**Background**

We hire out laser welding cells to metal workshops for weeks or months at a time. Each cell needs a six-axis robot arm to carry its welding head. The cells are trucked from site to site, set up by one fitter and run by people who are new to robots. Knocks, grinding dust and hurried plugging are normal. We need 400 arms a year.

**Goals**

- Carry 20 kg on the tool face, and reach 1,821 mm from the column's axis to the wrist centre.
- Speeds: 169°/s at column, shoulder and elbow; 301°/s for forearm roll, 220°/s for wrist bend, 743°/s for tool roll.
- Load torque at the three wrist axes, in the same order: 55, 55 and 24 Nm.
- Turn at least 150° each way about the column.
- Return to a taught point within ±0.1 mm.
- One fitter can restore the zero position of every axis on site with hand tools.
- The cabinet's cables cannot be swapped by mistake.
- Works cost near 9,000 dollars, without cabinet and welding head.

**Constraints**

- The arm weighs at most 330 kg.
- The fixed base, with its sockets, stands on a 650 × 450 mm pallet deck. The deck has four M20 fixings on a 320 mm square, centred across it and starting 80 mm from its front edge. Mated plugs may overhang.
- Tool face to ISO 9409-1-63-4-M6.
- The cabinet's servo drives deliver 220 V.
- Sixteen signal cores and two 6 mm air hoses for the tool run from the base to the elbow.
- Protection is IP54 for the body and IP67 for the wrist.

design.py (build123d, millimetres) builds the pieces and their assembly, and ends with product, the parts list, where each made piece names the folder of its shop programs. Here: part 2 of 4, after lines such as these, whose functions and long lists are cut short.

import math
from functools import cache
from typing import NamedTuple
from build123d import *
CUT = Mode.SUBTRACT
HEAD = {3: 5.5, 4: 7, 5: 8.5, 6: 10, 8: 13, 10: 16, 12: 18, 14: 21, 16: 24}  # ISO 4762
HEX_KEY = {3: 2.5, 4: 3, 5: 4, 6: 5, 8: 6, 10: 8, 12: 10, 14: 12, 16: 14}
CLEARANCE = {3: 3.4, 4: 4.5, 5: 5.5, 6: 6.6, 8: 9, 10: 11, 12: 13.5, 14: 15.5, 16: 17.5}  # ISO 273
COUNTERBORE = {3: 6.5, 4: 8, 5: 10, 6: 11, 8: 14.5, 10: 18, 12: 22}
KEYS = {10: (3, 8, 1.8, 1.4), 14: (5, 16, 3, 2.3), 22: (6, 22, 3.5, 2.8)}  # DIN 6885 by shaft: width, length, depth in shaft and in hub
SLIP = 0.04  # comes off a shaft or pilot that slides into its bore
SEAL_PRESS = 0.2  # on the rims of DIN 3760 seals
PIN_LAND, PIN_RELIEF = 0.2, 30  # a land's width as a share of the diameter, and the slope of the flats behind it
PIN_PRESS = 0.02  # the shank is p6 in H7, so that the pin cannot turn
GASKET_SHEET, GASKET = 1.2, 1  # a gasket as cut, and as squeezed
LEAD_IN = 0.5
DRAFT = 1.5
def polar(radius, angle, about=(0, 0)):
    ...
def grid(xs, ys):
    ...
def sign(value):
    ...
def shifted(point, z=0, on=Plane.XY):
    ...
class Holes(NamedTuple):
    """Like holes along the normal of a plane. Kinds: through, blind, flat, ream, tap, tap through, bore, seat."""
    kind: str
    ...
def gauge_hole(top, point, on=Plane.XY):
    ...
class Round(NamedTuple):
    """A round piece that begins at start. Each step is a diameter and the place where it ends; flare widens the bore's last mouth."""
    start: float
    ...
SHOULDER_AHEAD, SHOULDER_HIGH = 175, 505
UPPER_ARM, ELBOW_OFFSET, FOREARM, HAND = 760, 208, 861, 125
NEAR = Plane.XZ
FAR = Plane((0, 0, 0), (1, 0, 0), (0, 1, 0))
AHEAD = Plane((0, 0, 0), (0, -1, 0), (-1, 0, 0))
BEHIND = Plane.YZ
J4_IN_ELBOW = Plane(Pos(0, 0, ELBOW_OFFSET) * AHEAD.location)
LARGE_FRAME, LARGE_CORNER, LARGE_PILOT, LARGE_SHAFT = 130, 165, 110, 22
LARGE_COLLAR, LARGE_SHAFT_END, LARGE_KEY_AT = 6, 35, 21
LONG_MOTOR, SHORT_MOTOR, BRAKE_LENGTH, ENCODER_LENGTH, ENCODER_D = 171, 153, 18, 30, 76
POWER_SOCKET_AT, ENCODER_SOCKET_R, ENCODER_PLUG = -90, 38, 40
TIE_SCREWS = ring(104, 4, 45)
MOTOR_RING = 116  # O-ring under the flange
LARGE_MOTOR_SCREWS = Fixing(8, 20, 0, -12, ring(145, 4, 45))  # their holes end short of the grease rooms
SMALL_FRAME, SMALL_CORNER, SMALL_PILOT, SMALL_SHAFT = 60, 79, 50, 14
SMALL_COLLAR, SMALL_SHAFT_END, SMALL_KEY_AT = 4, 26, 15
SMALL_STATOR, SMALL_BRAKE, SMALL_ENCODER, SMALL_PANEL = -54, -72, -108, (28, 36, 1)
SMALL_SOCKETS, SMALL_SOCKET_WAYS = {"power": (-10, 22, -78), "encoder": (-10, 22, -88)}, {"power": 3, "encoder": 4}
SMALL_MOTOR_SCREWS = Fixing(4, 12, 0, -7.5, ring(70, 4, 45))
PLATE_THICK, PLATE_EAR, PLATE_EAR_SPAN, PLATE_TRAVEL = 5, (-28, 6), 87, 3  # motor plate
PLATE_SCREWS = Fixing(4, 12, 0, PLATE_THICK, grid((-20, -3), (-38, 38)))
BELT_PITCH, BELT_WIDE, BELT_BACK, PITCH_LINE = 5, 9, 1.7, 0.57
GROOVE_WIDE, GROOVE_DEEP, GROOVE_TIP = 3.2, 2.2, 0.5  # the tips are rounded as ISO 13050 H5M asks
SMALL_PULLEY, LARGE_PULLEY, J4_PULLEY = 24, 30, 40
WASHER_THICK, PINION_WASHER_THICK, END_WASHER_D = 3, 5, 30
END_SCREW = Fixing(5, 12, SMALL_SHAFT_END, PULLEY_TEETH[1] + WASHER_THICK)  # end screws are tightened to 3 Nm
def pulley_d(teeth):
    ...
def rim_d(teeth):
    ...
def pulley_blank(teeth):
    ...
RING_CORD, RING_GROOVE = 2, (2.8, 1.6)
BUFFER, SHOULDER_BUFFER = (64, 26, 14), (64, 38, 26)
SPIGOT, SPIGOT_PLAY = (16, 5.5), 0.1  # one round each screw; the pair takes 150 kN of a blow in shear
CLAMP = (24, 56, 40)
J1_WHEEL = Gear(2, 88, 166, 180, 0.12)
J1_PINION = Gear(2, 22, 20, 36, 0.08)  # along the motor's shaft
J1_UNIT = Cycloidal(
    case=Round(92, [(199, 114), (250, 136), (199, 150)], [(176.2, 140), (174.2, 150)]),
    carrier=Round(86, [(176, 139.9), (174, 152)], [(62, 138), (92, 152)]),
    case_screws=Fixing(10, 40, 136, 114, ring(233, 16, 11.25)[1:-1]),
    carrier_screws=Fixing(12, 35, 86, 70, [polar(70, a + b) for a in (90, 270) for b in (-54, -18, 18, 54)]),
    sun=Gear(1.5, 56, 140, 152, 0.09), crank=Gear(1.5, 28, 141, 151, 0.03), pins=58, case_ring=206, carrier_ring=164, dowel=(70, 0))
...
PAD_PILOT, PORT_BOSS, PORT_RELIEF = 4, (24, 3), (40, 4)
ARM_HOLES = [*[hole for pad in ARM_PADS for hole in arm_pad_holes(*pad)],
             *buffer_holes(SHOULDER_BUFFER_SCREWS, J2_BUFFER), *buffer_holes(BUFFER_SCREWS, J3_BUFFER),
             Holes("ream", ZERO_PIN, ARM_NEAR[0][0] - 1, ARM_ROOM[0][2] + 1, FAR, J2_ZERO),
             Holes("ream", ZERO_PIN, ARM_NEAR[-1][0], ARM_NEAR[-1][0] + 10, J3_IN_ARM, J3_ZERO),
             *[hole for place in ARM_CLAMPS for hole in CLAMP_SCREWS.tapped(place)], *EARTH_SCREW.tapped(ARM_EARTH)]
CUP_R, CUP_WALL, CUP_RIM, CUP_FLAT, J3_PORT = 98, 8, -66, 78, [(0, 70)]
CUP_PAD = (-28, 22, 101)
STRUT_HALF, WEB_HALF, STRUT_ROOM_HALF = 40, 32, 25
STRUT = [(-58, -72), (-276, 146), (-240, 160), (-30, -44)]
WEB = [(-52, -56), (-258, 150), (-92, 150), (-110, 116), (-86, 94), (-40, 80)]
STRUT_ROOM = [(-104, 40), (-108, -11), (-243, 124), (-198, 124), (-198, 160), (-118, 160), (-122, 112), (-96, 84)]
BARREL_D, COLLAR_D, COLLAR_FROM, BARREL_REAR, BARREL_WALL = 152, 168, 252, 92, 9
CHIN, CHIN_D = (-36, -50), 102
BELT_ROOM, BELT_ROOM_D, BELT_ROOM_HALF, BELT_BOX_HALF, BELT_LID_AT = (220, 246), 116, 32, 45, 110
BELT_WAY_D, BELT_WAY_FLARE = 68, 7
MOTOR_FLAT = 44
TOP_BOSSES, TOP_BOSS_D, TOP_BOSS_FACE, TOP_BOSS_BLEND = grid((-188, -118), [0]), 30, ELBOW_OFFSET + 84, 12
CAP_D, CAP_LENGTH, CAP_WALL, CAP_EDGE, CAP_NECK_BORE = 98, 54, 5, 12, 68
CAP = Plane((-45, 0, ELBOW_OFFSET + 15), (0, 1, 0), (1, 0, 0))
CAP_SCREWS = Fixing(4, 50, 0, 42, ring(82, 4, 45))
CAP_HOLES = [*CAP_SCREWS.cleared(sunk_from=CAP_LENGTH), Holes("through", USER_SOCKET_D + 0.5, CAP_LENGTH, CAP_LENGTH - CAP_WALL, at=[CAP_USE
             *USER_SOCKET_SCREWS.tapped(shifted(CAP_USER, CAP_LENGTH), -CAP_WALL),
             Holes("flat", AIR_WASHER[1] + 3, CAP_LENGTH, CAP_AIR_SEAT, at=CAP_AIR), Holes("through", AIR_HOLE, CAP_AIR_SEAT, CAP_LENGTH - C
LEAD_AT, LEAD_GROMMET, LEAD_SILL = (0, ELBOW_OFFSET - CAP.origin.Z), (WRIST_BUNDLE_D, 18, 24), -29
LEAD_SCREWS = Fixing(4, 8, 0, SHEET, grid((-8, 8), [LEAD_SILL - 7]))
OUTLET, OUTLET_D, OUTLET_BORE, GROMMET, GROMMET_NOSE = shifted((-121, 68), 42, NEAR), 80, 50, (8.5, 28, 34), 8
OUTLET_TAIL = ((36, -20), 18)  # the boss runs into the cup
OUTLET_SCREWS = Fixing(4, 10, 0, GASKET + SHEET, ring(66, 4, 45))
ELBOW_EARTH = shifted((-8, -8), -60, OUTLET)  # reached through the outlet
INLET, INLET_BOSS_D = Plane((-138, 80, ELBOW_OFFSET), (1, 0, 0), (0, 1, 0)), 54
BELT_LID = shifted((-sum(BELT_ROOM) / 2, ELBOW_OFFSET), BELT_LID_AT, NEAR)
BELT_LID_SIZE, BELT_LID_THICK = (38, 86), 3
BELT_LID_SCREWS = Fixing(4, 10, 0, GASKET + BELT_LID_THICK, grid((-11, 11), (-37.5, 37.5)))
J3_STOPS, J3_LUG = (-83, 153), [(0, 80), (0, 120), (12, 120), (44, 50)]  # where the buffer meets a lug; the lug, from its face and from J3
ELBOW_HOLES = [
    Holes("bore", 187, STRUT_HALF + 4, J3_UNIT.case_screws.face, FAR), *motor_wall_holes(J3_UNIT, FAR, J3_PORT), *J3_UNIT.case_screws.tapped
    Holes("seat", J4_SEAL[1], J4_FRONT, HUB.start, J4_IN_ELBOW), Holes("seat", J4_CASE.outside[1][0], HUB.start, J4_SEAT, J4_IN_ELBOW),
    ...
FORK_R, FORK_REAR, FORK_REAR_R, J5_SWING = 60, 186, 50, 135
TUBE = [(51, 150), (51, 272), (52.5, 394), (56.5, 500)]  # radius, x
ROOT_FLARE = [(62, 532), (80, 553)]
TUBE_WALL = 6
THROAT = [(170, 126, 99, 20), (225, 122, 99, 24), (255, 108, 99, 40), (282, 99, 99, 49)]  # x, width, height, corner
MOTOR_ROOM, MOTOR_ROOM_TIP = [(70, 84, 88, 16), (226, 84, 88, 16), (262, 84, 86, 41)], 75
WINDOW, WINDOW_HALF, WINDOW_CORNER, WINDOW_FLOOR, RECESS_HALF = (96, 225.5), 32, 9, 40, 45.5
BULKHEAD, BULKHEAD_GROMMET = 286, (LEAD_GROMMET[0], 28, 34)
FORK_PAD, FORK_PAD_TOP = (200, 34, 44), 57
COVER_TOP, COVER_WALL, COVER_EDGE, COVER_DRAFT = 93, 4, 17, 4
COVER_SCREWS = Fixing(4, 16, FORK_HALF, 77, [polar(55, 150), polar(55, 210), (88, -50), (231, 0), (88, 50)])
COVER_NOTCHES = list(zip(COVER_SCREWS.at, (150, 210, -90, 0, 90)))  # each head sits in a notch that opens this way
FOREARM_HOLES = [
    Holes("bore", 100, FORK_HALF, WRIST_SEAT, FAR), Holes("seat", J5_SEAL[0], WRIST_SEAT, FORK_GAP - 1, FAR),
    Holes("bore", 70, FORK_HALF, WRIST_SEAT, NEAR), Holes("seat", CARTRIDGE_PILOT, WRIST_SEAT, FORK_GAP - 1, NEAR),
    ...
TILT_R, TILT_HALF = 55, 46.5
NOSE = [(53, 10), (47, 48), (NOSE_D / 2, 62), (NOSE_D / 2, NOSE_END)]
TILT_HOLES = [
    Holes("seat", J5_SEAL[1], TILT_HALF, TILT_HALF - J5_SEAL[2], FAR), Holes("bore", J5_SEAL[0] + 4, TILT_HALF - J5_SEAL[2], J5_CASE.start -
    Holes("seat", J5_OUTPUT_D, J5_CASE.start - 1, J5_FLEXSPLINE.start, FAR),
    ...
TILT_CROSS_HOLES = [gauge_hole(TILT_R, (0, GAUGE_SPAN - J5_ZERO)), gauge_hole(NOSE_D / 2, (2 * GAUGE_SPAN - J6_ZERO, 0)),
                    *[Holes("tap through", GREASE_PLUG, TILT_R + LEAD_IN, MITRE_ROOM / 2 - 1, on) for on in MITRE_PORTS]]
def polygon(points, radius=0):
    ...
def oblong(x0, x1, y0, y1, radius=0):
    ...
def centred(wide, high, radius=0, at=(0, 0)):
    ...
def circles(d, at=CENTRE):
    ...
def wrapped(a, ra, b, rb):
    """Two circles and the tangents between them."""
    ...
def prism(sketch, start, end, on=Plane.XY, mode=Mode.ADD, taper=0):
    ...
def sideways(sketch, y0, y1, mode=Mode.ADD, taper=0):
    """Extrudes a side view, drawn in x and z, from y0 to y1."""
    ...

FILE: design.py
def turned(section, on=Plane.XY, mode=Mode.ADD):
    """Revolves a half section, drawn in radius and z: a Round, a list of corners or a sketch."""
    if isinstance(section, Round):
        section = section.contour() + section.contour(inner=True)[::-1]
    if isinstance(section, list):
        section = polygon(section)
    revolve((Plane(on.origin, on.x_dir, -on.y_dir) * section).faces(), Axis(on.origin, on.z_dir), mode=mode)


def drilled(holes):
    for hole in holes:
        r, way = hole.d / 2, hole.way
        wall = [(r, hole.mouth), (r, hole.end)]
        if hole.kind == "seat":
            wall[:1] = [(r + LEAD_IN, hole.mouth), (r, hole.mouth + LEAD_IN * way)]
        if hole.kind in ("tap", "ream"):
            pilot, bottom = hole.pilot
            wall += [(pilot / 2, hole.end), (pilot / 2, bottom)]
        with BuildPart() as tool:
            turned([(0, hole.mouth), *wall, (0, wall[-1][1])])
        add([hole.on.location * Pos(x, y) * tool.part for x, y in hole.at], mode=CUT)


def involute(module, teeth, backlash):
    """Three points (radius, angle from the middle of the gap) on a 20 degree flank, and the root radius."""
    pitch, pressure = module * teeth / 2, math.radians(20)
    base, root, tip = pitch * math.cos(pressure), pitch - 1.25 * module, pitch + 1.1 * module
    flank = []
    for r in (max(base, root), pitch, tip):
        roll = math.acos(base / r)
        half_gap = (math.pi * module / 2 + backlash) / (2 * pitch) + math.tan(roll) - roll - math.tan(pressure) + pressure
        flank.append((r, math.degrees(half_gap)))
    return flank, root


def tooth_gap(module, teeth, backlash):
    flank, root = involute(module, teeth, backlash)
    left, right = ([polar(r, side * angle) for r, angle in flank] for side in (1, -1))
    floor = [polar(root, side * flank[0][1]) for side in (1, -1)] if root < flank[0][0] else []
    with BuildSketch() as gap:
        with BuildLine():
            ThreePointArc(*left)
            ThreePointArc(*right)
            Polyline(left[0], *floor, right[0])
            Polyline(left[2], (left[2][0] + module, left[2][1]), (right[2][0] + module, right[2][1]), right[2])
        make_face()
    return gap.sketch


def toothed(gear):
    """Cuts spur teeth; one tooth points along +x."""
    with BuildSketch() as gaps:
        gap = tooth_gap(gear.module, gear.teeth, gear.backlash)
        with PolarLocations(0, gear.teeth, 180 / gear.teeth):
            add(gap)
    prism(gaps.sketch, gear.start, gear.end, mode=CUT)


def grooved(teeth, start, end):
    with BuildSketch() as profile:
        Circle(pulley_d(teeth) / 2)
        with PolarLocations((pulley_d(teeth) + GROOVE_WIDE) / 2 - GROOVE_DEEP, teeth):
            Circle(GROOVE_WIDE / 2, mode=CUT)
        fillet(profile.vertices(), GROOVE_TIP)
    prism(circles(rim_d(teeth)) - profile.sketch, start, end, mode=CUT)


def hub_keyway(shaft, start, end):
    wide, _, _, deep = KEYS[shaft]
    prism(oblong(0, shaft / 2 + deep, -wide / 2, wide / 2), start, end, mode=CUT)


def key_seat(shaft, at):
    """The floor of a shaft's keyway, which opens toward +x."""
    return Plane((shaft / 2 - KEYS[shaft][2], 0, at), (0, 0, 1), (1, 0, 0))


def key_outline(shaft, length=None):
    with BuildSketch() as outline:
        SlotOverall(length or KEYS[shaft][1], KEYS[shaft][0])
    return outline.sketch


def shaft_keyway(shaft, at, length=None):
    prism(key_outline(shaft, length), 0, KEYS[shaft][2], key_seat(shaft, at), CUT)


def ring_groove(bore, face, way, on=Plane.XY):
    middle, (wide, deep) = (bore + RING_CORD) / 2, RING_GROOVE
    turned(oblong(middle - wide / 2, middle + wide / 2, face, face + way * deep), on, CUT)


def pad(on, wide, high, deep, mode=Mode.ADD):
    """A drafted boss whose top face lies on the plane."""
    grow = 2 * deep * math.tan(math.radians(2 * DRAFT))
    prism(centred(wide + grow, high + grow, 5 + grow / 2), -deep, 0, on, mode, 2 * DRAFT)


def cove(radius, floor, size):
    """The blend from a floor up into a round wall."""
    with BuildSketch(mode=Mode.PRIVATE) as section:
        with BuildLine():
            corner = Polyline((radius - 1, floor + size), (radius - 4, floor + size), (radius - 4, floor), (radius + size, floor))
            RadiusArc(corner @ 1, corner @ 0, 1.2 * size)
        make_face()
    turned(section.sketch)


def drafted_slab(sketch, half, edge):
    """A side view thickened both ways from the parting at y = 0, with rounded edges."""
    with BuildPart() as slab:
        for way in (-1, 1):
            sideways(sketch, 0, way * half, taper=DRAFT)
        ends = slab.faces().sort_by(Axis.Y)
        fillet(ends[0].edges() + ends[-1].edges(), edge)
    return slab.part


def lean(height):
    return round(height * math.tan(math.radians(DRAFT)), 1)


# ---- Castings
@cache
def base_body():
    with BuildPart() as base:
        foot = oblong(-FOOT_HALF, BASE_REAR + 6, -FOOT_HALF, FOOT_HALF, 5)
        prism(centred(4 * FOOT_HALF, 4 * FOOT_HALF), 0, FOOT_THICK)
        cove(DRUM_R, FOOT_THICK, FOOT_BLEND)
        prism(foot, 0, FOOT_THICK + 2 * FOOT_BLEND, mode=Mode.INTERSECT, taper=DRAFT)
        top_r = DRUM_R - lean(DRUM_TOP - FOOT_THICK)
        turned([(0, FOOT_THICK), (DRUM_R, FOOT_THICK), (top_r, DRUM_TOP), (0, DRUM_TOP)])
        prism(oblong(120, BASE_REAR + 10, -NECK_HALF - 2, NECK_HALF + 2), FOOT_THICK, NECK_TOP, taper=DRAFT)
        prism(oblong(BASE_STOP[0] - 12, BASE_STOP[1], -BASE_STOP[2] / 2, BASE_STOP[2] / 2, 3), NECK_TOP, DRUM_TOP, taper=DRAFT)
        for side in (-1, 1):
            turned([(0, FOOT_THICK), (12, FOOT_THICK), (8, DRUM_TOP), (0, DRUM_TOP)], shifted(polar(DRUM_R - 7, side * DRUM_RIB_BEARING)))
        split(bisect_by=BEHIND.offset(BASE_REAR), keep=Keep.BOTTOM)
        well_r, floor = top_r - DRUM_WALL, DECK[1] - 5
        with BuildSketch(mode=Mode.PRIVATE) as well:
            add(polygon([(0, DECK[1]), (100, DECK[1]), (108, floor), (well_r - 2, floor), (well_r, DRUM_TOP), (0, DRUM_TOP)]))
            fillet(well.vertices().sort_by(Axis.X)[-2], 8)
        turned(well.sketch, mode=CUT)
        prism(polygon([(-14, 0), (-8, 11.5), (8, 11.5), (14, 0)]), 98, well_r + 2, GALLERY)
    return base.part


@cache
def base_room():
    """The cellar for the cables and the tunnel to the box"""
    with BuildPart() as room:
        with BuildSketch(mode=Mode.PRIVATE) as cellar:
            add(polygon([(0, 0), (CELLAR_LIP_R, 0), (CELLAR_LIP_R, FOOT_THICK), (CELLAR_R, FOOT_THICK + 2), (CELLAR_R, DECK[0]),
                         (DECK_BORE / 2, DECK[0]), (DECK_BORE / 2, DECK[1]), (0, DECK[1])]))
            fillet(cellar.vertices().group_by(Axis.X)[-1], 8)
        turned(cellar.sketch)
        prism(oblong(-TUNNEL_HALF, TUNNEL_HALF, TUNNEL_FLOOR, DECK[0] - 2, 10), 140, BASE_REAR, BEHIND)
        prism(box_passage(), DRUM_R - 4, BASE_REAR, BEHIND)
        pad(BASE_CLAMP, *CELLAR_CLAMP[:2], 4, CUT)
    return room.part


def make_base():
    with BuildPart() as base:
        add(base_body())
        add(base_room(), mode=CUT)
        for size in ((RELIEF_WIDE, 3 * FOOT_HALF), (3 * FOOT_HALF, RELIEF_WIDE)):
            prism(centred(*size, at=(RELIEF_MIDDLE, 0)), 0, RELIEF_DEEP, mode=CUT)
        drilled(BASE_HOLES)
    return base.part


def box_outline(inset=0):
    return centred(BOX_WIDE - 2 * inset, BOX_HIGH - 2 * inset, 7 - inset / 2, (0, BOX_MIDDLE))


def box_passage():
    return oblong(-TUNNEL_HALF, TUNNEL_HALF, TUNNEL_FLOOR, TUNNEL_TOP, 10)


def box_opening():
    with BuildSketch() as opening:
        add(box_outline(BOX_WALL))
        for point in PANEL_SCREWS.at:
            add(centred(16, 14, 0, point), mode=CUT)
        fillet(opening.vertices(), 4)
    return opening.sketch


def make_connector_box():
    with BuildPart() as box:
        prism(box_outline(), BOX_REAR, BASE_REAR + GASKET, taper=1)
        prism(box_opening(), BOX_REAR, BOX_SCREWS.seat + 1, mode=CUT)
        prism(box_passage(), BASE_REAR, BOX_SCREWS.seat + 1, mode=CUT)
        drilled(BOX_HOLES)
    return box.part


@cache
def cowl(inset):
    with BuildPart() as body:
        loft([Plane.XY.offset(z) * wrapped((0, 0), COWL_R - inset, (r - nose, side), r - inset).face() for z, nose, r, side in COWL])
    return body.part


@cache
def turret_casting():
    shoulder = (-SHOULDER_AHEAD, SHOULDER_HIGH)
    rear, (arch_x, arch_z) = CHEEK_REAR, CHEEK_ARCH
    with BuildPart() as below_rim:
        with BuildSketch(BEHIND.offset(RIM_REAR)):
            with BuildLine():
                Spline(*RIM_SWEEP)
                Polyline(RIM_SWEEP[-1], (CHEEK[1], RIM_SWEEP[-1][1]), *FAR_RIM, RIM_SWEEP[0])
            make_face()
        extrude(amount=-2 * COWL_R, dir=(1, 0, 0))
        prism(centred(4 * COWL_R, 4 * COWL_R), TURRET_FLANGE[1] - 4, RIM)
    with BuildPart() as webs:
        sideways(polygon([(-330, 184), (arch_x, 184), (arch_x, arch_z - 30), (rear, arch_z), (rear, SHOULDER_HIGH), (-330, SHOULDER_HIGH)]), *CHEEK)
        sideways(oblong(-340, arch_x - CHEEK_WEB, 170, arch_z + 12, 12), CHEEK[0] + CHEEK_WEB, CHEEK[1], CUT)
        prism(polygon([(CHEEK[0], 184), (CHEEK[0], GUSSET_TOP), (2, GUSSET_TOP), (GUSSET_FOOT, 184)]), GUSSET_AT, GUSSET_AT + GUSSET_THICK, BEHIND)
        prism(circles(2 * DRAIN_D, [(-20, TURRET_FLOOR + 4)]), GUSSET_AT, GUSSET_AT + GUSSET_THICK, BEHIND, CUT)  # lets water by
        add(cowl(COWL_WALL / 2), mode=Mode.INTERSECT)
    with BuildPart() as turret:
        add(cowl(0))
        add(below_rim.part, mode=Mode.INTERSECT)
        add(cowl(COWL_WALL), mode=CUT)
        add(webs.part)
        sideways(circles(2 * BARREL_R, [shoulder]), *CHEEK)
        root, crest, long, near = FRONT_LUG
        lug = polygon([(0, root), (0, crest), (-long / 3, crest), (-long, crest - 10), (-long, root + 10)], 3)
        sideways(Pos(*shoulder) * Rot(0, 0, J2_FRONT_STOP) * Pos(-BUFFER[0] / 2, 0) * lug, near, CHEEK[1])
        sideways(wrapped(shoulder, MOTOR_PAD_R, (shoulder[0], SHOULDER_HIGH + MOTOR_PAD_PEAK - 16), 12), 0, CHEEK[0])
        seat, (under, over) = J1_UNIT.case_screws.face, TURRET_FLANGE
        turned([(0, GEAR_ROOM_TOP), (GEAR_ROOM_R - 4, GEAR_ROOM_TOP), (GEAR_ROOM_R, GEAR_ROOM_TOP - 4), (GEAR_ROOM_R, seat), (TURRET_BOSS_R - 6, seat),
                (TURRET_BOSS_R, under), (TURRET_R - 1, under), (TURRET_R, over - 2), (TURRET_R - 2, over), (COWL_R - 3, over),
                (COWL_R - 3, TURRET_FLOOR), (0, TURRET_FLOOR)])
        cove(COWL_R, over, COWL_BLEND)
        for side in (-1, 1):
            rib = polygon([(COWL_R - 5, over), (COWL_R + 9, over), (COWL_R + 1, RIM - 2), (COWL_R - 5, RIM - 2)])
            prism(rib, -6, 6, NEAR.rotated((0, 0, side * COWL_RIB_BEARING)))
        with BuildSketch(mode=Mode.PRIVATE) as lift_pads:
            with Locations(*grid(LIFT_PADS, [sum(LIFT_HOLES_AT) / 2])):
                SlotCenterToCenter(LIFT_HOLES_AT[1] - LIFT_HOLES_AT[0], LIFT_PAD_WIDE, rotation=90)
        for side in (-1, 1):
            sideways(lift_pads.sketch, side * (COWL_R - COWL_WALL - 2), side * LIFT_PAD_FACE)
        # The trunk leaves through a notch in the far wall
        pad(TRUNK_CLAMP, CLAMP[0] + 6, CLAMP[1] + 4, TRUNK_CLAMP.origin.Z - over)
        prism(centred(90, CLAMP[1] + 14), 0, 120, TRUNK_CLAMP, CUT)
        pad(BRANCH_CLAMP, *CLAMP[:2], BRANCH_CLAMP.origin.Z - over)
        prism(circles(LARGE_CORNER + 1), 0, 6, J1_MOTOR)
        prism(circles(TOWER_D), over, TOWER_SEAT)
    return turret.part


def make_turret():
    with BuildPart() as turret:
        add(turret_casting())
        drilled(TURRET_HOLES)
    return turret.part


@cache
def arm_skin():
    with BuildSketch() as side_view:
        with BuildLine():
            flanks = [ThreePointArc(*[(side * x, z) for x, z in ARM_FLANK]) for side in (-1, 1)]
            for end in (0, 1):
                Line(flanks[0] @ end, flanks[1] @ end)
        make_face()
        for radius, place in ((ARM_SHOULDER_R, Rot(0, 0, 90)), (ARM_ELBOW_R, Pos(0, UPPER_ARM) * Rot(0, 0, -90))):
            with Locations(place):
                Circle(radius)
        fillet(side_view.vertices().filter_by_position(Axis.Y, 10, UPPER_ARM - 10), ARM_BLEND)
    with BuildPart() as skin:
        for y in (40, 160):
            sideways(side_view.sketch, ARM_PARTING, y, taper=DRAFT)
        with BuildSketch(BEHIND.offset(-2 * ARM_SHOULDER_R)):
            with BuildLine():
                bows = [Spline(*ARM_NEAR), Spline(*ARM_FAR)]
                for end in (0, 1):
                    Line(bows[0] @ end, bows[1] @ end)
            make_face()
        extrude(amount=4 * ARM_SHOULDER_R, dir=(1, 0, 0), mode=Mode.INTERSECT)
        fillet([edge for face in skin.faces().sort_by(SortBy.AREA)[-2:] for edge in face.edges()], ARM_EDGE)
    return skin.part


def buffer_pads(mode=Mode.ADD):
    pad(J2_BUFFER, 44, SHOULDER_BUFFER[1] + 12, 26, mode)
    pad(J3_BUFFER, 56, BUFFER[1], 32, mode)


@cache
def arm_room():
    """The hollow of the beam"""
    with BuildPart() as room:
        loft([Plane.XY.offset(z) * oblong(-half, half, near, far, 10).face() for z, half, near, far in ARM_ROOM])
        buffer_pads(CUT)
        for place in ARM_CLAMPS:
            pad(place, CLAMP[0], CLAMP[1] + 4, 20, CUT)
    return room.part


def arm_pocket(pad_z, pad_r, tail_z, tail_r):
    return wrapped((0, pad_z), pad_r, (0, tail_z), tail_r)


@cache
def arm_body():
    with BuildPart() as arm:
        add(arm_skin())
        buffer_pads()
        pad(ARM_EARTH, 16, 16, 9)
        for place, deep in zip(ARM_CLAMPS, (9, 11)):
            pad(place, CLAMP[0], CLAMP[1] + 4, deep)
    return arm.part

def make_upper_arm():
    with BuildPart() as arm:
        add(arm_body())
        add(arm_room(), mode=CUT)
        for (unit, axis, _), pocket in zip(ARM_PADS, ARM_POCKETS):
            seat = unit.carrier_screws.seat
            sideways(arm_pocket(*pocket), seat + PORT_BOSS[1], 160, CUT)
            prism(circles(PORT_RELIEF[0]), unit.carrier.end, unit.carrier.end + PORT_RELIEF[1], axis, CUT, 2 * DRAFT)
            turned(oblong(PORT_BOSS[0] / 2, pocket[1] - 2, seat, seat + PORT_BOSS[1]), axis, CUT)
        drilled(ARM_HOLES)
    return arm.part


def neck_blend(ahead, barrel_d, inset, neck_d):
    """The slanted cone from the J4 barrel up to the cap's neck."""
    loft([J4_IN_ELBOW.offset(ahead) * circles(barrel_d).face(), Plane(CAP.offset(-inset).origin, AHEAD.x_dir, AHEAD.z_dir) * circles(neck_d).face()])


@cache
def elbow_body():
    seat, r = J3_UNIT.case_screws.face, BARREL_D / 2
    plate_seat = J4_MOTOR_FACE + PLATE_THICK
    with BuildPart() as body:
        neck_blend(BARREL_REAR + 5, BARREL_D - 12, 5, CAP_D - 6)
        split(bisect_by=NEAR.offset(MOTOR_FLAT), keep=Keep.BOTTOM)
        turned([(0, BARREL_REAR), (r - 10, BARREL_REAR + 2), (r - 3, BARREL_REAR + 6), (r, BARREL_REAR + 14), (r, COLLAR_FROM - 10),
                (COLLAR_D / 2, COLLAR_FROM), (COLLAR_D / 2, J4_FRONT), (0, J4_FRONT)], J4_IN_ELBOW)
        turned([(0, COLLAR_FROM - 14), (CHIN_D / 2 - 14, COLLAR_FROM - 6), (CHIN_D / 2, COLLAR_FROM + 8), (CHIN_D / 2, J4_FRONT), (0, J4_FRONT)],
               shifted(CHIN, 0, J4_IN_ELBOW))
        prism(circles(CAP_D - 4), 0, -56, CAP)
        prism(centred(47, 2 * BELT_BOX_HALF + 4, 5), 30 - BELT_LID_AT, 0, BELT_LID, taper=DRAFT)
        prism(oblong(MOTOR_FLAT, 2 * r, -r, 2 * r), 80, plate_seat, J4_IN_ELBOW, CUT)
        with BuildSketch(mode=Mode.PRIVATE) as boss:
            with BuildLine():
                blend = JernArc((TOP_BOSS_D / 2, TOP_BOSS_FACE - 1), (0, -1), TOP_BOSS_BLEND, 65)
                Polyline(blend @ 1, ((blend @ 1).X, ELBOW_OFFSET), (0, ELBOW_OFFSET), (0, TOP_BOSS_FACE), (TOP_BOSS_D / 2, TOP_BOSS_FACE), blend @ 0)
            make_face()
        for point in TOP_BOSSES:
            turned(boss.sketch, shifted(point))
        add(drafted_slab(polygon(STRUT, 16), STRUT_HALF, 13))
        add(drafted_slab(polygon(WEB, 8), WEB_HALF, 5))
        prism(wrapped((0, 0), OUTLET_D / 2 + 2, *OUTLET_TAIL), -16, 0, OUTLET, taper=2 * DRAFT)
        prism(circles(INLET_BOSS_D + 2), -20, 0, INLET, taper=2 * DRAFT)
        turned([(0, CUP_RIM), (CUP_R - 4, CUP_RIM), (CUP_R - 2, CUP_RIM + 2), (CUP_R, 0), (CUP_R - 1, seat), (0, seat)], FAR)
        cup_r = CUP_R - CUP_WALL
        turned([(0, 0), (cup_r - 2, 0), (cup_r, CUP_RIM), (0, CUP_RIM)], FAR, CUT)
        prism(polygon([(-14, CUP_FLAT + 2), (CUP_RIM - 1, CUP_FLAT), (CUP_RIM - 1, 110), (-14, 110)]), -62, 70, BEHIND, CUT)
        sideways(oblong(-47, 47, CUP_FLAT - 12, CUP_R), CUP_RIM, -14, CUT)  # blunt ends to the wall
        add(drafted_slab(oblong(*CUP_PAD[:2], cup_r, CUP_PAD[2], 3), 16, 2))
        for stop in J3_STOPS:
            lug = polygon([(sign(stop) * (BUFFER[0] / 2 + along), -out) for along, out in J3_LUG], 3)
            sideways(Rot(0, 0, J3_BUFFER_BEARING + stop) * lug, 0, STRUT_HALF, taper=DRAFT)
        prism(wrapped(polar(CUP_R - 12, J3_ZERO_BEARING), 14, *J3_ZERO, 9), 0, seat, FAR, taper=DRAFT)
    return body.part


@cache
def elbow_room():
    """Cable room, belt room and the hollow of the strut"""
    r = BARREL_D / 2 - BARREL_WALL
    with BuildPart() as room:
        turned([(0, BARREL_REAR + 10), (r - 8, BARREL_REAR + 10), (r, BARREL_REAR + 18), (r, 201), (r - 6, 207), (0, 207)], J4_IN_ELBOW)
        neck_blend(BARREL_REAR + 10, 2 * r - 20, 22, CAP_NECK_BORE + 4)
        split(bisect_by=NEAR.offset(MOTOR_FLAT - BARREL_WALL), keep=Keep.BOTTOM)
        with BuildSketch(CAP):
            Circle(CAP_NECK_BORE / 2)
            add(oblong(-CAP_D, CAP_D, -CAP_D, LEAD_SILL), mode=CUT)
        extrude(amount=-70)
        sideways(polygon(STRUT_ROOM, 6), -STRUT_ROOM_HALF, STRUT_ROOM_HALF)
        pad(ELBOW_EARTH, 14, 14, 8, CUT)
        prism(circles(OUTLET_BORE), -30, 0, OUTLET)
        way, wall = BELT_WAY_D / 2, BELT_ROOM[0]
        turned([(0, 200), (way, 200), (way, wall - BELT_WAY_FLARE), (way + BELT_WAY_FLARE, wall), (0, wall)], J4_IN_ELBOW)
        prism(circles(BELT_ROOM_D), BELT_ROOM[0], J4_FRONT, J4_IN_ELBOW)
        prism(oblong(0, BELT_LID_AT, -BELT_ROOM_HALF, BELT_ROOM_HALF), *BELT_ROOM, J4_IN_ELBOW)
        prism(circles(rim_d(SMALL_PULLEY) + 5), PLATE_THICK, 12, J4_MOTOR)
    return room.part


def make_elbow_housing():
    with BuildPart() as housing:
        add(elbow_body())
        add(elbow_room(), mode=CUT)
        drilled(ELBOW_HOLES)
    return housing.part


def cap_opening():
    with BuildSketch() as opening:
        Circle(CAP_D / 2 - CAP_WALL - 1)
        add(circles(14, CAP_SCREWS.at), mode=CUT)
        fillet([corner for corner in opening.vertices() if abs(corner.Y) > 1], 2)
    return opening.sketch


def cap_room():
    with BuildPart() as room:
        prism(cap_opening(), 0, CAP_LENGTH - CAP_WALL)
        turned([(0, 0), (CAP_D, 0), (CAP_D / 2 - CAP_EDGE, CAP_LENGTH - CAP_WALL), (0, CAP_LENGTH - CAP_WALL)], mode=Mode.INTERSECT)
    return room.part


def cap_body():
    with BuildPart() as cap:
        prism(circles(CAP_D), GASKET, CAP_LENGTH, taper=1)
        fillet(cap.edges().group_by(Axis.Z)[-1], CAP_EDGE)
    return cap.part


def make_rear_cap():
    with BuildPart() as cap:
        add(cap_body())
        add(cap_room(), mode=CUT)
        drilled(CAP_HOLES)
    return cap.part


def fork_outline(inset=0):
    return wrapped((0, 0), FORK_R - inset, (FORK_REAR, 0), FORK_REAR_R - inset)


def fork_window(inset=0):
    return oblong(WINDOW[0] + inset, WINDOW[1] - inset, inset - WINDOW_HALF, WINDOW_HALF - inset, WINDOW_CORNER)


def fork_recess():
    with BuildSketch() as recess:
        add(wrapped((0, 0), RECESS_HALF, (FORK_REAR, 0), RECESS_HALF))
        add(oblong(*WINDOW, -FORK_R, FORK_R), mode=Mode.INTERSECT)
        fillet(recess.vertices().group_by(Axis.X)[0] + recess.vertices().group_by(Axis.X)[-1], 7)
    return recess.sketch


def lofted_along_x(rows, ruled=False):
    loft([BEHIND.offset(x) * centred(wide, high, corner).face() for x, wide, high, corner in rows], ruled=ruled)


@cache
def forearm_body():
    root = FOREARM - FOREARM_ROOT
    with BuildPart() as body:
        with BuildSketch(mode=Mode.PRIVATE) as tube:
            with BuildLine():
                Polyline((0, root), (0, TUBE[0][1]), *TUBE[:2])
                ThreePointArc(*TUBE[1:])
                ThreePointArc(TUBE[-1], *ROOT_FLARE)
                Polyline(ROOT_FLARE[-1], (ROOT_D / 2, root - 11), (ROOT_D / 2, root), (0, root))
            make_face()
        turned(tube.sketch, BEHIND)
        lofted_along_x(THROAT)
        sideways(fork_outline(), -FORK_HALF, FORK_HALF)
        pad(shifted((FORK_PAD[0], 0), FORK_PAD_TOP), *FORK_PAD[1:], 11)
    return body.part


@cache
def fork_gap():
    """The room that the wrist's nose sweeps."""
    half = [(FORK_GAP - 14, -FORK_GAP), (FORK_GAP, 14 - FORK_GAP), (FORK_GAP, 3 * FORK_GAP)]
    with BuildPart() as gap:
        for side in (-1, 1):
            nose = Plane((0, 0, 0), (0, side, 0), Vector(-1, 0, 0).rotate(Axis.Y, side * J5_SWING))
            prism(polygon([*half, *[(-x, y) for x, y in half[::-1]]]), -2 * FORK_R, 3 * FORK_R, nose)
        sideways(circles(2 * TILT_R + 4), -FORK_GAP, FORK_GAP)
    return gap.part


@cache
def forearm_room():
    """The bore of the tube, and the room for the wrist motors"""
    root = FOREARM - FOREARM_ROOT
    with BuildPart() as room:
        lofted_along_x(MOTOR_ROOM, ruled=True)
        sideways(polygon([(MOTOR_ROOM_TIP, 0), (MOTOR_ROOM_TIP + 200, -200), (MOTOR_ROOM_TIP + 200, 200)], 6), -FORK_HALF, FORK_HALF, Mode.INTERSECT)
        turned([(0, 240), (38, 240), *[(r - TUBE_WALL, x) for r, x in TUBE[1:]], (ROOT_PILOT / 2 - 3, root), (0, root)], BEHIND)
        turned(oblong(BULKHEAD_GROMMET[1] / 2, FORK_HALF, BULKHEAD, BULKHEAD + TUBE_WALL), BEHIND, CUT)
    return room.part


def make_forearm():
    with BuildPart() as forearm:
        add(forearm_body())
        add(fork_gap(), mode=CUT)
        add(forearm_room(), mode=CUT)
        for side in (NEAR, FAR):
            prism(fork_recess(), WRIST_MOTOR_FACE, FORK_HALF, side, CUT)
            prism(fork_window(), WINDOW_FLOOR, FORK_HALF, side, CUT)
        drilled(FOREARM_HOLES)
    return forearm.part


def cover_dome(inset):
    with BuildPart() as dome:
        prism(fork_outline(inset), FORK_HALF + GASKET, COVER_TOP - inset, taper=COVER_DRAFT)
        fillet(dome.edges().group_by(Axis.Z)[-1], COVER_EDGE - inset)
    return dome.part


def cover_room():
    with BuildPart() as room:
        add(cover_dome(COVER_WALL))
        prism(circles(15.5, COVER_SCREWS.at), COVER_TOP, FORK_HALF, mode=CUT, taper=DRAFT)
    return room.part


def make_fork_cover():
    with BuildPart() as cover:
        add(cover_dome(0))
        add(cover_room(), mode=CUT)
        with BuildSketch(Plane.XY.offset(COVER_SCREWS.seat)):
            for point, angle in COVER_NOTCHES:
                SlotCenterPoint(polar(COVER_EDGE, angle, point), point, COUNTERBORE[COVER_SCREWS.size])
        extrude(amount=COVER_TOP - COVER_SCREWS.seat, mode=CUT)
        drilled(COVER_SCREWS.cleared())
    return cover.part


@cache
def tilt_casting():
    with BuildPart() as housing:
        turned([(0, NOSE[0][1]), *NOSE, (0, NOSE_END)], AHEAD)
        sideways(centred(4 * TILT_R, 4 * TILT_R), -TILT_HALF, TILT_HALF, Mode.INTERSECT)
        sideways(circles(2 * TILT_R), -TILT_HALF, TILT_HALF)
    return housing.part


def make_tilt_housing():
    with BuildPart() as housing:
        add(tilt_casting())
        drilled(TILT_HOLES + TILT_CROSS_HOLES)
    return housing.part


# ---- Gears, shafts and other turned pieces
def make_j1_pinion():
    with BuildPart() as pinion:
        turned(J1_PINION_BLANK)
        toothed(J1_PINION)
        hub_keyway(LARGE_SHAFT, J1_PINION_BLANK.start, J1_PINION_BLANK.end)
    return pinion.part


def make_centre_gear():
    with BuildPart() as gear:
        turned(CENTRE_GEAR)
        toothed(J1_UNIT.sun)
    return gear.part


def make_centre_wheel():
    with BuildPart() as wheel:
        turned(CENTRE_WHEEL)
        toothed(J1_WHEEL)
    return wheel.part


def make_input_pinion():
    with BuildPart() as pinion:
        turned(PINION_BLANK)
        toothed(PINION)
        hub_keyway(LARGE_SHAFT, PINION_BLANK.start, PINION_BLANK.inside[0][1])
    return pinion.part


def turned_and_drilled(blank, holes=()):
    with BuildPart() as piece:
        turned(blank)
        drilled(holes)
    return piece.part


def make_j1_sleeve():
    return turned_and_drilled(J1_SLEEVE, J1_SLEEVE_SCREWS.cleared())


def make_gear_spacer():
    return turned_and_drilled(GEAR_SPACER)


def make_cable_tower():
    return turned_and_drilled(TOWER, [*TOWER_SCREWS.cleared(), FOOT_THREAD])


def make_j4_sleeve():
    return turned_and_drilled(J4_SLEEVE, J4_SLEEVE_SCREWS.cleared())


def make_j4_liner():
    return turned_and_drilled(J4_LINER)


HUB_HOLES = [*HUB_SCREWS.cleared(), *J4_SLEEVE_SCREWS.tapped(through=J4_OUTPUT_FACE), *ROOT_SCREWS.tapped(through=J4_FRONT + 1),
             Holes("ream", SMALL_DOWEL[0], FOREARM_ROOT, FOREARM_ROOT - 7, at=ROOT_DOWEL_AT),
             Holes("ream", SMALL_DOWEL[0], HUB.end, J4_OUTPUT_FACE - 1, at=HUB_DOWEL_AT)]
HUB_ZERO_HOLE = gauge_hole(ROOT_D / 2, (0, -J4_ZERO), FAR)


def make_forearm_hub():
    return turned_and_drilled(HUB, [*HUB_HOLES, HUB_ZERO_HOLE])


def make_bevel_cartridge():
    return turned_and_drilled(CARTRIDGE, CARTRIDGE_SCREWS.cleared())


def make_bearing_spacer():
    return turned_and_drilled(BEARING_SPACER)


def make_tool_flange():
    return turned_and_drilled(TOOL_FLANGE, [*TOOL_FLANGE_HOLES, FLANGE_DOWEL_HOLE, FLANGE_ZERO_HOLE])


def keyed_pulley(teeth, blank):
    with BuildPart() as pulley:
        turned(blank)
        grooved(teeth, blank.outside[-2][1], blank.end)
        hub_keyway(SMALL_SHAFT, blank.start, blank.end)
    return pulley.part


def make_small_pulley():
    return keyed_pulley(SMALL_PULLEY, pulley_blank(SMALL_PULLEY))


def make_large_pulley():
    return keyed_pulley(LARGE_PULLEY, pulley_blank(LARGE_PULLEY))


def make_j5_pulley():
    return keyed_pulley(LARGE_PULLEY, J5_PULLEY_BLANK)


def make_j4_pulley():
    with BuildPart() as pulley:
        turned(J4_PULLEY_BLANK)
        grooved(J4_PULLEY, *J4_PULLEY_TEETH)
        drilled(J4_PULLEY_SCREWS.cleared())
    return pulley.part


def make_bevel_shaft():
    with BuildPart() as shaft:
        turned(BEVEL_SHAFT)
        for key in BEVEL_KEYS:
            shaft_keyway(*key)
        drilled([*MITRE_SCREW.tapped(), *WRIST_END_SCREW.tapped()])
    return shaft.part


# ---- Plates, shims and gaskets
def plate(outline, start, thick, fixings=(), openings=(), holes=()):
    with BuildPart() as piece:
        with BuildSketch(Plane.XY.offset(start)):
            add(outline)
            for cutout in [*openings, *(circles(CLEARANCE[f.size], f.at) for f in fixings)]:
                add(cutout, mode=CUT)
        extrude(amount=thick)
        drilled(holes)
    return piece.part


def make_bottom_plate():
    return plate(circles(BOTTOM_PLATE_D), BOTTOM_SCREWS.seat, BOTTOM_THICK, [BOTTOM_SCREWS])


def make_bottom_gasket():
    return plate(circles(BOTTOM_GASKET[1]), BOTTOM_RECESS - GASKET_SHEET, GASKET_SHEET, [BOTTOM_SCREWS], [circles(BOTTOM_GASKET[0])])


def make_glide_sheet():
    return plate(circles(GLIDE_D), BOTTOM_RECESS - GASKET, GASKET)


def make_connector_panel():
    cutouts = [*(centred(*size, 2, point) for size, point in zip(SOCKET_CUTOUTS, MAIN_SOCKETS)), circles(USER_SOCKET_D + 0.5, [PANEL_USER]),
               circles(AIR_HOLE, PANEL_AIR)]
    return plate(box_outline(), PANEL_INSIDE, PANEL_THICK, [PANEL_SCREWS], cutouts, PANEL_HOLES)


def make_neck_gasket():
    return plate(oblong(-NECK_HALF + 1, NECK_HALF - 1, 16, NECK_TOP - 1, 3), BASE_REAR, GASKET_SHEET, [BOX_SCREWS], [box_passage()])


def make_panel_gasket():
    return plate(box_outline(), BOX_REAR, GASKET_SHEET, [PANEL_SCREWS], [box_opening()])


def make_cable_bridge():
    with BuildSketch() as segment:
        Circle(COWL_R)
        add(oblong(BRIDGE_EDGE, COWL_R + 1, -COWL_R, COWL_R), mode=Mode.INTERSECT)
        fillet(segment.vertices().group_by(Axis.X)[0], 4)
        add(wrapped(BRIDGE_EYE, BRIDGE_GROMMET[2] / 2 + 4, (BRIDGE_EDGE + 18, BRIDGE_EYE[1]), BRIDGE_GROMMET[2] / 2 + 8))
    return plate(segment.sketch, RIM, SHEET, [BRIDGE_SCREWS], [circles(BRIDGE_GROMMET[1], [BRIDGE_EYE])])


def make_stop_block():
    return plate(centred(*STOP_BLOCK[:2]), 0, STOP_BLOCK[2], holes=STOP_HOLES)


def make_tower_gasket():
    return plate(circles(TOWER_D), TOWER_SEAT, GASKET_SHEET, [TOWER_SCREWS], [circles(60)])


def make_outlet_plate():
    return plate(circles(OUTLET_D), GASKET, SHEET, [OUTLET_SCREWS], [circles(GROMMET[1])])


def make_outlet_gasket():
    return plate(circles(OUTLET_D), 0, GASKET_SHEET, [OUTLET_SCREWS], [circles(OUTLET_BORE)])


def make_belt_lid():
    return plate(centred(*BELT_LID_SIZE, 4), GASKET, BELT_LID_THICK, [BELT_LID_SCREWS])


def belt_opening():
    return centred(BELT_ROOM[1] - BELT_ROOM[0], 2 * BELT_ROOM_HALF)


def make_lid_gasket():
    return plate(centred(*BELT_LID_SIZE, 4), 0, GASKET_SHEET, [BELT_LID_SCREWS], [belt_opening()])


def make_lead_plate():
    bore, hole, outside = LEAD_GROMMET
    with BuildSketch() as outline:
        add(oblong(-outside / 2 - 2, outside / 2 + 2, LEAD_SILL - 12, LEAD_AT[1] + outside / 2, 5))
        add(centred(bore + 2, hole, at=(0, LEAD_AT[1] + hole / 2)), mode=CUT)
    return plate(outline.sketch, 0, SHEET, [LEAD_SCREWS], [circles(hole, [LEAD_AT])])


def make_tilt_ring():  # spreads the load of the screw heads on the aluminium
    return plate(circles(TILT_RING[1]), TILT_SCREWS.seat, TILT_RING[2], [TILT_SCREWS], [circles(TILT_RING[0])])


MOTOR_PLATE_HOLES = SMALL_MOTOR_SCREWS.tapped(through=PLATE_THICK)


def make_motor_plate():
    """The slots let the motor slide to tension its belt"""
    with BuildSketch() as outline:
        add(centred(SMALL_FRAME, SMALL_FRAME, 6))
        add(oblong(*PLATE_EAR, -PLATE_EAR_SPAN / 2, PLATE_EAR_SPAN / 2, 5))
    with BuildSketch() as slots:
        with Locations(*PLATE_SCREWS.at):
            SlotCenterToCenter(PLATE_TRAVEL, CLEARANCE[PLATE_SCREWS.size])
    return plate(outline.sketch, 0, PLATE_THICK, openings=[slots.sketch, circles(SMALL_PILOT + 0.3)], holes=MOTOR_PLATE_HOLES)

def make_small_pulley_flange():
    return plate(circles(rim_d(SMALL_PULLEY)), 0, WASHER_THICK, [END_SCREW])


def make_large_pulley_flange():
    return plate(circles(rim_d(LARGE_PULLEY)), 0, WASHER_THICK, [END_SCREW])


def make_end_washer():
    return plate(circles(END_WASHER_D), 0, WASHER_THICK, [END_SCREW])


def make_pinion_washer():
    return plate(circles(END_WASHER_D), 0, PINION_WASHER_THICK, [J1_END_SCREW])


def make_bevel_shim():
    return plate(circles(CARTRIDGE_FLANGE), 0, SHIM_THICK, [CARTRIDGE_SCREWS], [circles(CARTRIDGE_PILOT + 1)])


def make_cover_gasket():
    with BuildSketch() as opening:
        add(fork_outline(COVER_WALL))
        add(circles(14, COVER_SCREWS.at), mode=CUT)
    return plate(fork_outline(), FORK_HALF, GASKET_SHEET, [COVER_SCREWS], [opening.sketch])


def make_cap_gasket():
    return plate(circles(CAP_D - 4), 0, GASKET_SHEET, [CAP_SCREWS], [cap_opening()])


# ---- Bought units: servo motors
def motor_section(frame, corner, relief=0):
    with BuildSketch() as section:
        Rectangle(frame, frame)
        Circle(corner / 2, mode=Mode.INTERSECT)
        if relief:
            with GridLocations(frame, frame, 2, 2):
                RectangleRounded(2 * relief, 2 * relief, relief / 2.2, mode=CUT)
    return section.sketch


def large_stator(length):
    rear = BRAKE_LENGTH + ENCODER_LENGTH - length
    with BuildPart() as stator:
        prism(motor_section(LARGE_FRAME, LARGE_CORNER), LARGE_MOTOR_SCREWS.seat, 0)
        prism(motor_section(LARGE_FRAME - 2, LARGE_CORNER, 22), rear, LARGE_MOTOR_SCREWS.seat)
        turned(Round(-1, [(LARGE_PILOT - SLIP, 5)]))
        with BuildSketch(Plane.XY.offset(rear)):
            with PolarLocations(LARGE_FRAME / 2, 4), GridLocations(1, 62, 1, 2), GridLocations(1, 9, 1, 2):
                Rectangle(6, 3)
        extrude(amount=-rear - 26, mode=CUT)
        socket = shifted((0, POWER_SOCKET_AT), LARGE_FRAME / 2, BEHIND)
        prism(centred(30, 30, 3), -2, 2, socket)
        prism(circles(17), 2, 10, socket)
        turned([(0, rear), (36, rear), (36, -18), (14.05, -18), (14.05, 5), (0, 5)], mode=CUT)
        ring_groove(MOTOR_RING, 0, -1)
        drilled(LARGE_MOTOR_SCREWS.cleared())
    return stator.part


def large_rotor(length):
    rear = BRAKE_LENGTH + ENCODER_LENGTH - length
    with BuildPart() as rotor:
        turned(Round(10 - length, [(20, rear + 0.1), (71, -18.1), (28, LARGE_COLLAR), (LARGE_SHAFT, LARGE_SHAFT_END)]))
        shaft_keyway(LARGE_SHAFT, LARGE_KEY_AT)
        drilled(PINION_SCREW.tapped())
    return rotor.part


def large_brake(length):
    rear = ENCODER_LENGTH - length
    with BuildPart() as brake:
        prism(motor_section(LARGE_FRAME - 8, LARGE_CORNER, 20), rear, rear + BRAKE_LENGTH)
        prism(circles(8, TIE_SCREWS), rear - 3, rear)
        with BuildSketch(Plane.XY.offset(rear - 3)):
            with Locations(*TIE_SCREWS):
                RegularPolygon(HEX_KEY[5] / 2, 6, major_radius=False)
        extrude(amount=2.5, mode=CUT)
        prism(circles(20.1), rear, rear + BRAKE_LENGTH, mode=CUT)
    return brake.part


def large_encoder(length):
    with BuildPart() as encoder:
        turned(Round(-length, [(ENCODER_D, ENCODER_LENGTH - length - 5), (ENCODER_D + 12, ENCODER_LENGTH - length)], edge=2))
        socket = shifted((0, 12 - length), ENCODER_SOCKET_R, BEHIND)
        prism(circles(16), -4, 1, socket)
        prism(circles(12), 1, 8, socket)
        prism(circles(20.1), 9 - length, ENCODER_LENGTH - length, mode=CUT)
    return encoder.part


def make_small_stator():
    with BuildPart() as stator:
        prism(motor_section(SMALL_FRAME, SMALL_CORNER), SMALL_MOTOR_SCREWS.seat, 0)
        prism(motor_section(SMALL_FRAME - 1, SMALL_CORNER, 9.5), SMALL_STATOR, SMALL_MOTOR_SCREWS.seat)
        prism(circles(SMALL_PILOT - SLIP), 0, 3)
        panel, side = centred(*SMALL_PANEL[:2], 3, (0, (SMALL_STATOR + SMALL_MOTOR_SCREWS.seat) / 2)), (SMALL_FRAME - 1) / 2
        for turn in range(0, 360, 90):
            prism(panel, side, side - SMALL_PANEL[2], BEHIND.rotated((0, 0, turn)), CUT)
        turned([(0, SMALL_STATOR), (16, SMALL_STATOR), (16, -10), (9.05, -10), (9.05, 3), (0, 3)], mode=CUT)
        drilled(SMALL_MOTOR_SCREWS.cleared())
    return stator.part


def make_small_rotor():
    with BuildPart() as rotor:
        turned(Round(SMALL_ENCODER + 12, [(10, SMALL_STATOR + 0.1), (31, -10.1), (18, SMALL_COLLAR), (SMALL_SHAFT, SMALL_SHAFT_END)], edge=0.3))
        shaft_keyway(SMALL_SHAFT, SMALL_KEY_AT)
        drilled(END_SCREW.tapped())
    return rotor.part


def make_small_brake():
    with BuildPart() as brake:
        prism(motor_section(SMALL_FRAME, SMALL_CORNER, 10), SMALL_BRAKE, SMALL_STATOR)
        prism(circles(10.1), SMALL_BRAKE, SMALL_STATOR, mode=CUT)
    return brake.part


def make_small_encoder():
    half, (mouth, side, _) = SMALL_FRAME / 2, SMALL_SOCKETS["power"]
    with BuildPart() as encoder:
        prism(motor_section(SMALL_FRAME - 1, SMALL_CORNER, 9.5), SMALL_ENCODER, SMALL_BRAKE)
        prism(oblong(mouth, half, side - 8, half), SMALL_ENCODER, SMALL_BRAKE, mode=CUT)
        prism(oblong(mouth - 10, mouth, side - 8, side + 7.5), SMALL_BRAKE - 27, SMALL_BRAKE)
        for kind, (_, y, z) in SMALL_SOCKETS.items():
            prism(centred(3 * SMALL_SOCKET_WAYS[kind] + 1.4, 7.4, 0, (y, z)), mouth - 7, mouth, BEHIND, CUT)
        prism(circles(10.1), SMALL_ENCODER + 11, SMALL_BRAKE, mode=CUT)
    return encoder.part


def make_power_plug():
    with BuildPart() as plug:
        turned(Round(0, [(24, 9), (22, 26)], [(17, 8), (0, 26)], 1))
        turned(Round(0, [(18, 24)], edge=1), shifted((0, 16), 0, BEHIND))
        prism(circles(17), 0, 8, mode=CUT)
    return plug.part


def make_encoder_plug():
    return turned_and_drilled(Round(0, [(15, 12), (10, ENCODER_PLUG)], [(12, 7), (0, ENCODER_PLUG)]))


# ---- Bought units: reducers
def cycloidal_case(unit):
    screws = unit.case_screws
    with BuildPart() as case:
        turned(unit.case.eased)
        drilled(screws.cleared())
        ring_groove(unit.case_ring, screws.face, sign(screws.seat - screws.face))
    return case.part


def crank_blank(unit, play=0):
    gear, foot = unit.crank, unit.carrier.start + 22
    return Round(foot - play / 2, [(16 + play, gear.start - 10), (24 + play, gear.start - play / 2), (gear.tip + 10 * play, gear.end + 10 * play)], edge=0)


def cycloidal_carrier(unit):
    screws = unit.carrier_screws
    inward = sign(screws.face - screws.seat)
    with BuildPart() as carrier:
        turned(unit.carrier.eased)
        for point in unit.cranks:
            turned(crank_blank(unit, 0.1), shifted(point), CUT)
        drilled([*screws.tapped(), Holes("flat", DOWEL[0], screws.face, screws.face + 11 * inward, at=[unit.dowel])])
        ring_groove(unit.carrier_ring, screws.face, inward)
    return carrier.part


def make_j1_carrier():
    carrier = J1_UNIT.carrier
    with BuildPart() as piece:
        add(cycloidal_carrier(J1_UNIT))
        drilled([*J1_SLEEVE_SCREWS.tapped(), Holes("through", GREASE_WAY, carrier.start, carrier.end, at=[GREASE_WAY_AT])])
        ring_groove(GREASE_WAY_RING, carrier.start, 1, shifted(GREASE_WAY_AT))
    return piece.part


def cycloidal_crank(unit):
    with BuildPart() as crank:
        turned(crank_blank(unit))
        toothed(unit.crank)
    return crank.part


def cranks(unit, place):
    crank = cycloidal_crank(unit)
    return [place * Pos(*point) * Rot(0, 0, 180 / unit.crank.teeth) * crank for point in unit.cranks]


def dowel_holes(size, face, way, at):
    return Holes("flat", size[0], face, face + way * (size[1] / 2 + 1), at=at)


def make_j4_flexspline():
    with BuildPart() as case:
        turned(J4_CASE.eased)
        turned(J4_HAT)
        drilled(J4_CASE_SCREWS.cleared())
    return case.part


def make_j4_circular_spline():
    return turned_and_drilled(J4_OUTPUT.eased, [*HUB_SCREWS.tapped(), dowel_holes(SMALL_DOWEL, J4_OUTPUT_FACE, -1, HUB_DOWEL_AT)])


def make_j5_circular_spline():
    _, outside, wide = J5_INPUT_BEARING
    with BuildPart() as case:
        turned(J5_CASE)
        prism(circles(outside + 6), J5_INPUT_BEARING_AT, J5_CASE.inside[-2][1])
        prism(circles(outside), J5_INPUT_BEARING_AT, J5_INPUT_BEARING_AT + wide, mode=CUT)
        drilled(J5_CASE_SCREWS.cleared())
    return case.part


def make_j5_flexspline():
    return turned_and_drilled(J5_FLEXSPLINE.eased, [*TILT_SCREWS.tapped(through=J5_CUP[0]), dowel_holes(SMALL_DOWEL, J5_FLEXSPLINE.start, 1, TILT_DOWELS_AT)])


def make_j5_wave_generator():
    plug, web = J5_GENERATOR.outside[2]
    with BuildPart() as generator:
        turned(J5_GENERATOR)
        turned(oblong(J5_INPUT_BEARING[1] / 2 + 4, plug / 2, web - 1, J5_CUP[1]))
        shaft_keyway(SMALL_SHAFT, J5_KEY_AT, J5_KEY)
        drilled(WRIST_END_SCREW.tapped())
    return generator.part


def make_mitre_gear():
    """The apex of the pitch cone is the origin. The spiral teeth are drawn straight"""
    cone, (front, back) = MITRE_MODULE * MITRE_TEETH / math.sqrt(2), MITRE_ENDS
    heel = ((cone + MITRE_MODULE) / math.sqrt(2), (cone - MITRE_MODULE) / math.sqrt(2))
    with BuildPart() as gap:
        section = Plane(Rot(0, 45, 0) * Pos(-cone, 0, cone)) * tooth_gap(MITRE_MODULE, MITRE_TEETH * math.sqrt(2), MITRE_BACKLASH).face()
        loft([section.scale(factor, about=(0, 0, 0)) for factor in (0.5, 1.3)], ruled=True)
    with BuildPart() as gear:
        bore, hub = MITRE_BORE / 2, MITRE_HUB / 2
        turned([(bore, front), (heel[0] * (1 - MITRE_FACE / cone), front), heel, (hub, sum(heel) - hub), (hub, back), (bore, back)])
        with PolarLocations(0, MITRE_TEETH):
            add(gap.part, mode=CUT)
        hub_keyway(MITRE_BORE, front, back)
    return gear.part


def make_j6_flexspline():
    return turned_and_drilled(J6_FLEXSPLINE, [*TOOL_FLANGE_SCREWS.tapped(), dowel_holes(FLANGE_DOWEL, J6_FLEXSPLINE.end, -1, FLANGE_DOWEL_AT)])


def make_j6_circular_spline():
    with BuildPart() as case:
        turned(J6_CASE.eased)
        drilled(J6_CASE_SCREWS.cleared(sunk_from=J6_CASE.outside[1][1]))
        ring_groove(J6_RING, NOSE_END, 1)
    return case.part


def make_j6_wave_generator():
    with BuildPart() as generator:
        turned(J6_GENERATOR)
        hub_keyway(SMALL_SHAFT, J6_GENERATOR.start, J6_GENERATOR.end)
    return generator.part


# ---- Other bought parts
@cache
def make_screw(size, length):
    with BuildPart() as screw:
        tip, r, head = min(0.12 * size, 0.6), size / 2, HEAD[size] / 2
        turned([(0, -length), (r - tip, -length), (r, tip - length), (r, 0), (head, 0), (head, 0.9 * size), (head - 0.09 * size, size), (0, size)])
        with BuildSketch(Plane.XY.offset(size)):
            RegularPolygon(HEX_KEY[size] / 2, 6, major_radius=False)
        extrude(amount=-0.55 * size, mode=CUT)
    return screw.part


def make_grease_plug(size):
    with BuildPart() as plug:
        turned(Round(-size, [(size, 0)]))
        with BuildSketch():
            RegularPolygon(size / 4, 6, major_radius=False)
        extrude(amount=-0.38 * size, mode=CUT)
    return plug.part


@cache
def make_dowel(d, length):
    return turned_and_drilled(Round(0, [(d, length)], edge=0.6))


def dowels(size, place, face, at):
    return [place * Pos(x, y, face - size[1] / 2) * make_dowel(*size) for x, y in at]


@cache
def make_diamond_pin(d, length):
    """The round shank is pressed in to just below z = 0, and the head's lands face along y"""
    land, tip = PIN_LAND * d / 2, (d - SLIP) / 2
    crest = math.sqrt(tip ** 2 - land ** 2)
    side = [(land, -crest), (land + crest * math.tan(math.radians(PIN_RELIEF)), 0), (land, crest)]
    with BuildPart() as pin:
        turned(Round(-length / 2, [(d + PIN_PRESS, -LEAD_IN), (2 * tip, length / 2)], edge=0.6))
        with BuildSketch(Plane.XY.offset(-LEAD_IN)):
            with PolarLocations(0, 2):
                add(polygon([*side, (d, d), (d, -d)]))
        extrude(amount=length, mode=CUT)
    return pin.part


def diamond_pins(size, place, screws, at):
    """They stand in the piece under the screws' heads, and point into the reducer."""
    upright = Rot(180 if screws.seat > screws.face else 0, 0, 0)
    return [place * Pos(x, y, screws.face) * Rot(0, 0, math.degrees(math.atan2(y, x))) * upright * make_diamond_pin(*size) for x, y in at]


def make_key(shaft, length=None):
    with BuildPart() as key:
        prism(key_outline(shaft, length), 0, KEYS[shaft][0])
    return key.part


@cache
def make_washer(bore, outside, thick):
    return turned_and_drilled(Round(0, [(outside, thick)], [(bore, thick)], 0))


def make_circlip():
    with BuildPart() as clip:
        add(make_washer(*CIRCLIP))
        prism(oblong(0, CIRCLIP[1], -3, 3), 0, CIRCLIP[2], mode=CUT)
    return clip.part


@cache
def make_bearing_ring(size, outer):
    """The row of balls is drawn as a ridge on the inner ring"""
    bore, outside, wide = size
    play = 0.1 * outer
    race, balls = (round(bore + share * (outside - bore), 1) + play for share in (0.32, 0.7))
    raceway = [(race, 0.3 * wide - play / 2), (balls, 0.7 * wide + play / 2), (race, wide)]
    return turned_and_drilled(Round(0, [(outside, wide)], raceway, 0.3) if outer else Round(0, raceway, [(bore, wide)], 0.3))


@cache
def make_lip_seal(shaft, outside, wide):
    r, rim = shaft / 2, (outside + SEAL_PRESS) / 2
    return turned_and_drilled([(r + 1, 0), (rim, 0), (rim, wide), (rim - 1.5, wide), (rim - 1.5, 1.5), (r + 2.5, 1.5), (r + 2.5, wide - 1),
                               (r + 0.8, wide - 1), (r - 0.2, wide - 2.5)])


@cache
def make_o_ring(bore):
    with BuildPart() as o_ring:
        Torus((bore + RING_CORD) / 2, RING_CORD / 2)
    return o_ring.part


def make_belt(driven, driver, centres):
    """The driven pulley is at the origin, and the motor's lies along +x."""
    # Only the belt's back is drawn, without its teeth
    ra, rb = pulley_d(driven) / 2, pulley_d(driver) / 2
    with BuildPart() as belt:
        with BuildSketch():
            add(wrapped((0, 0), ra + BELT_BACK, (centres, 0), rb + BELT_BACK))
            add(wrapped((0, 0), ra, (centres, 0), rb), mode=CUT)
        extrude(amount=BELT_WIDE)
    return belt.part


def make_buffer(size, screws):  # a steel block with polyurethane ends, as one solid
    with BuildPart() as buffer:
        prism(centred(*size[:2], 5), 0, size[2])
        chamfer(buffer.edges().group_by(Axis.Z)[-1], 1.5)
        prism(circles(SPIGOT[0] - SPIGOT_PLAY, screws.at), -SPIGOT[1], 0)
        drilled(screws._replace(face=-SPIGOT[1]).cleared(sunk_from=size[2]))
    return buffer.part


def make_clamp(bore, size, holes):  # two halves, whose upper one goes on after the harness is laid
    with BuildPart() as clamp:
        prism(centred(*size[:2], 4), 0, size[2])
        prism(circles(bore, [(0, size[2] / 2)]), -size[0], size[0], BEHIND, CUT)
        drilled(holes)
    return clamp.part


def earth_terminals(module):
    """The insert's two screw terminals, whose contacts make first and break last."""
    return grid([0], (-module[1] / 2 - 4, module[1] / 2 + 4))


def heavy_duty_socket(span, module, screws):
    """A bulkhead housing with the insert's frame and two locking levers; span is the distance of its screws."""
    with BuildPart() as socket:
        prism(centred(43, span + 10, 4), 0, screws.seat)
        prism(centred(41, span - 10, 4), 0, 27)
        prism(centred(33, span - 20, 2), -PANEL_THICK, 36)
        for point in earth_terminals(module):
            prism(centred(12, 6, at=point), MODULE_BACK, 0)
        prism(centred(*module), -PANEL_THICK, 36, mode=CUT)
        lever, tip = [(38, 16), (10, 17), (0, 24), (0, 42), (8, 42), (16, 54), (30, 56), (32, 51), (21, 48), (19, 38), (27, 31), (38, 29)], span / 2 + 8.5
        for end in (-1, 1):
            for side in (-1, 1):
                prism(polygon([(end * (tip - y), z) for y, z in lever], 1.5), side * 20.5, side * 24, BEHIND)
            prism(oblong(end * (tip - 4), end * tip, 26, 41, 1.5), -21, 21, BEHIND)
        drilled(screws.cleared())
    return socket.part


def make_socket_module():
    wide, long = MODULES[0]
    with BuildPart() as module:
        prism(centred(wide, long), MODULE_BACK, 35)
        prism(centred(wide - 3, long - 3), 24, 35, mode=CUT)
        prism(circles(2.5, grid(range(-9, 10, 6), range(-27, 28, 6))), 24, 33)
    return module.part
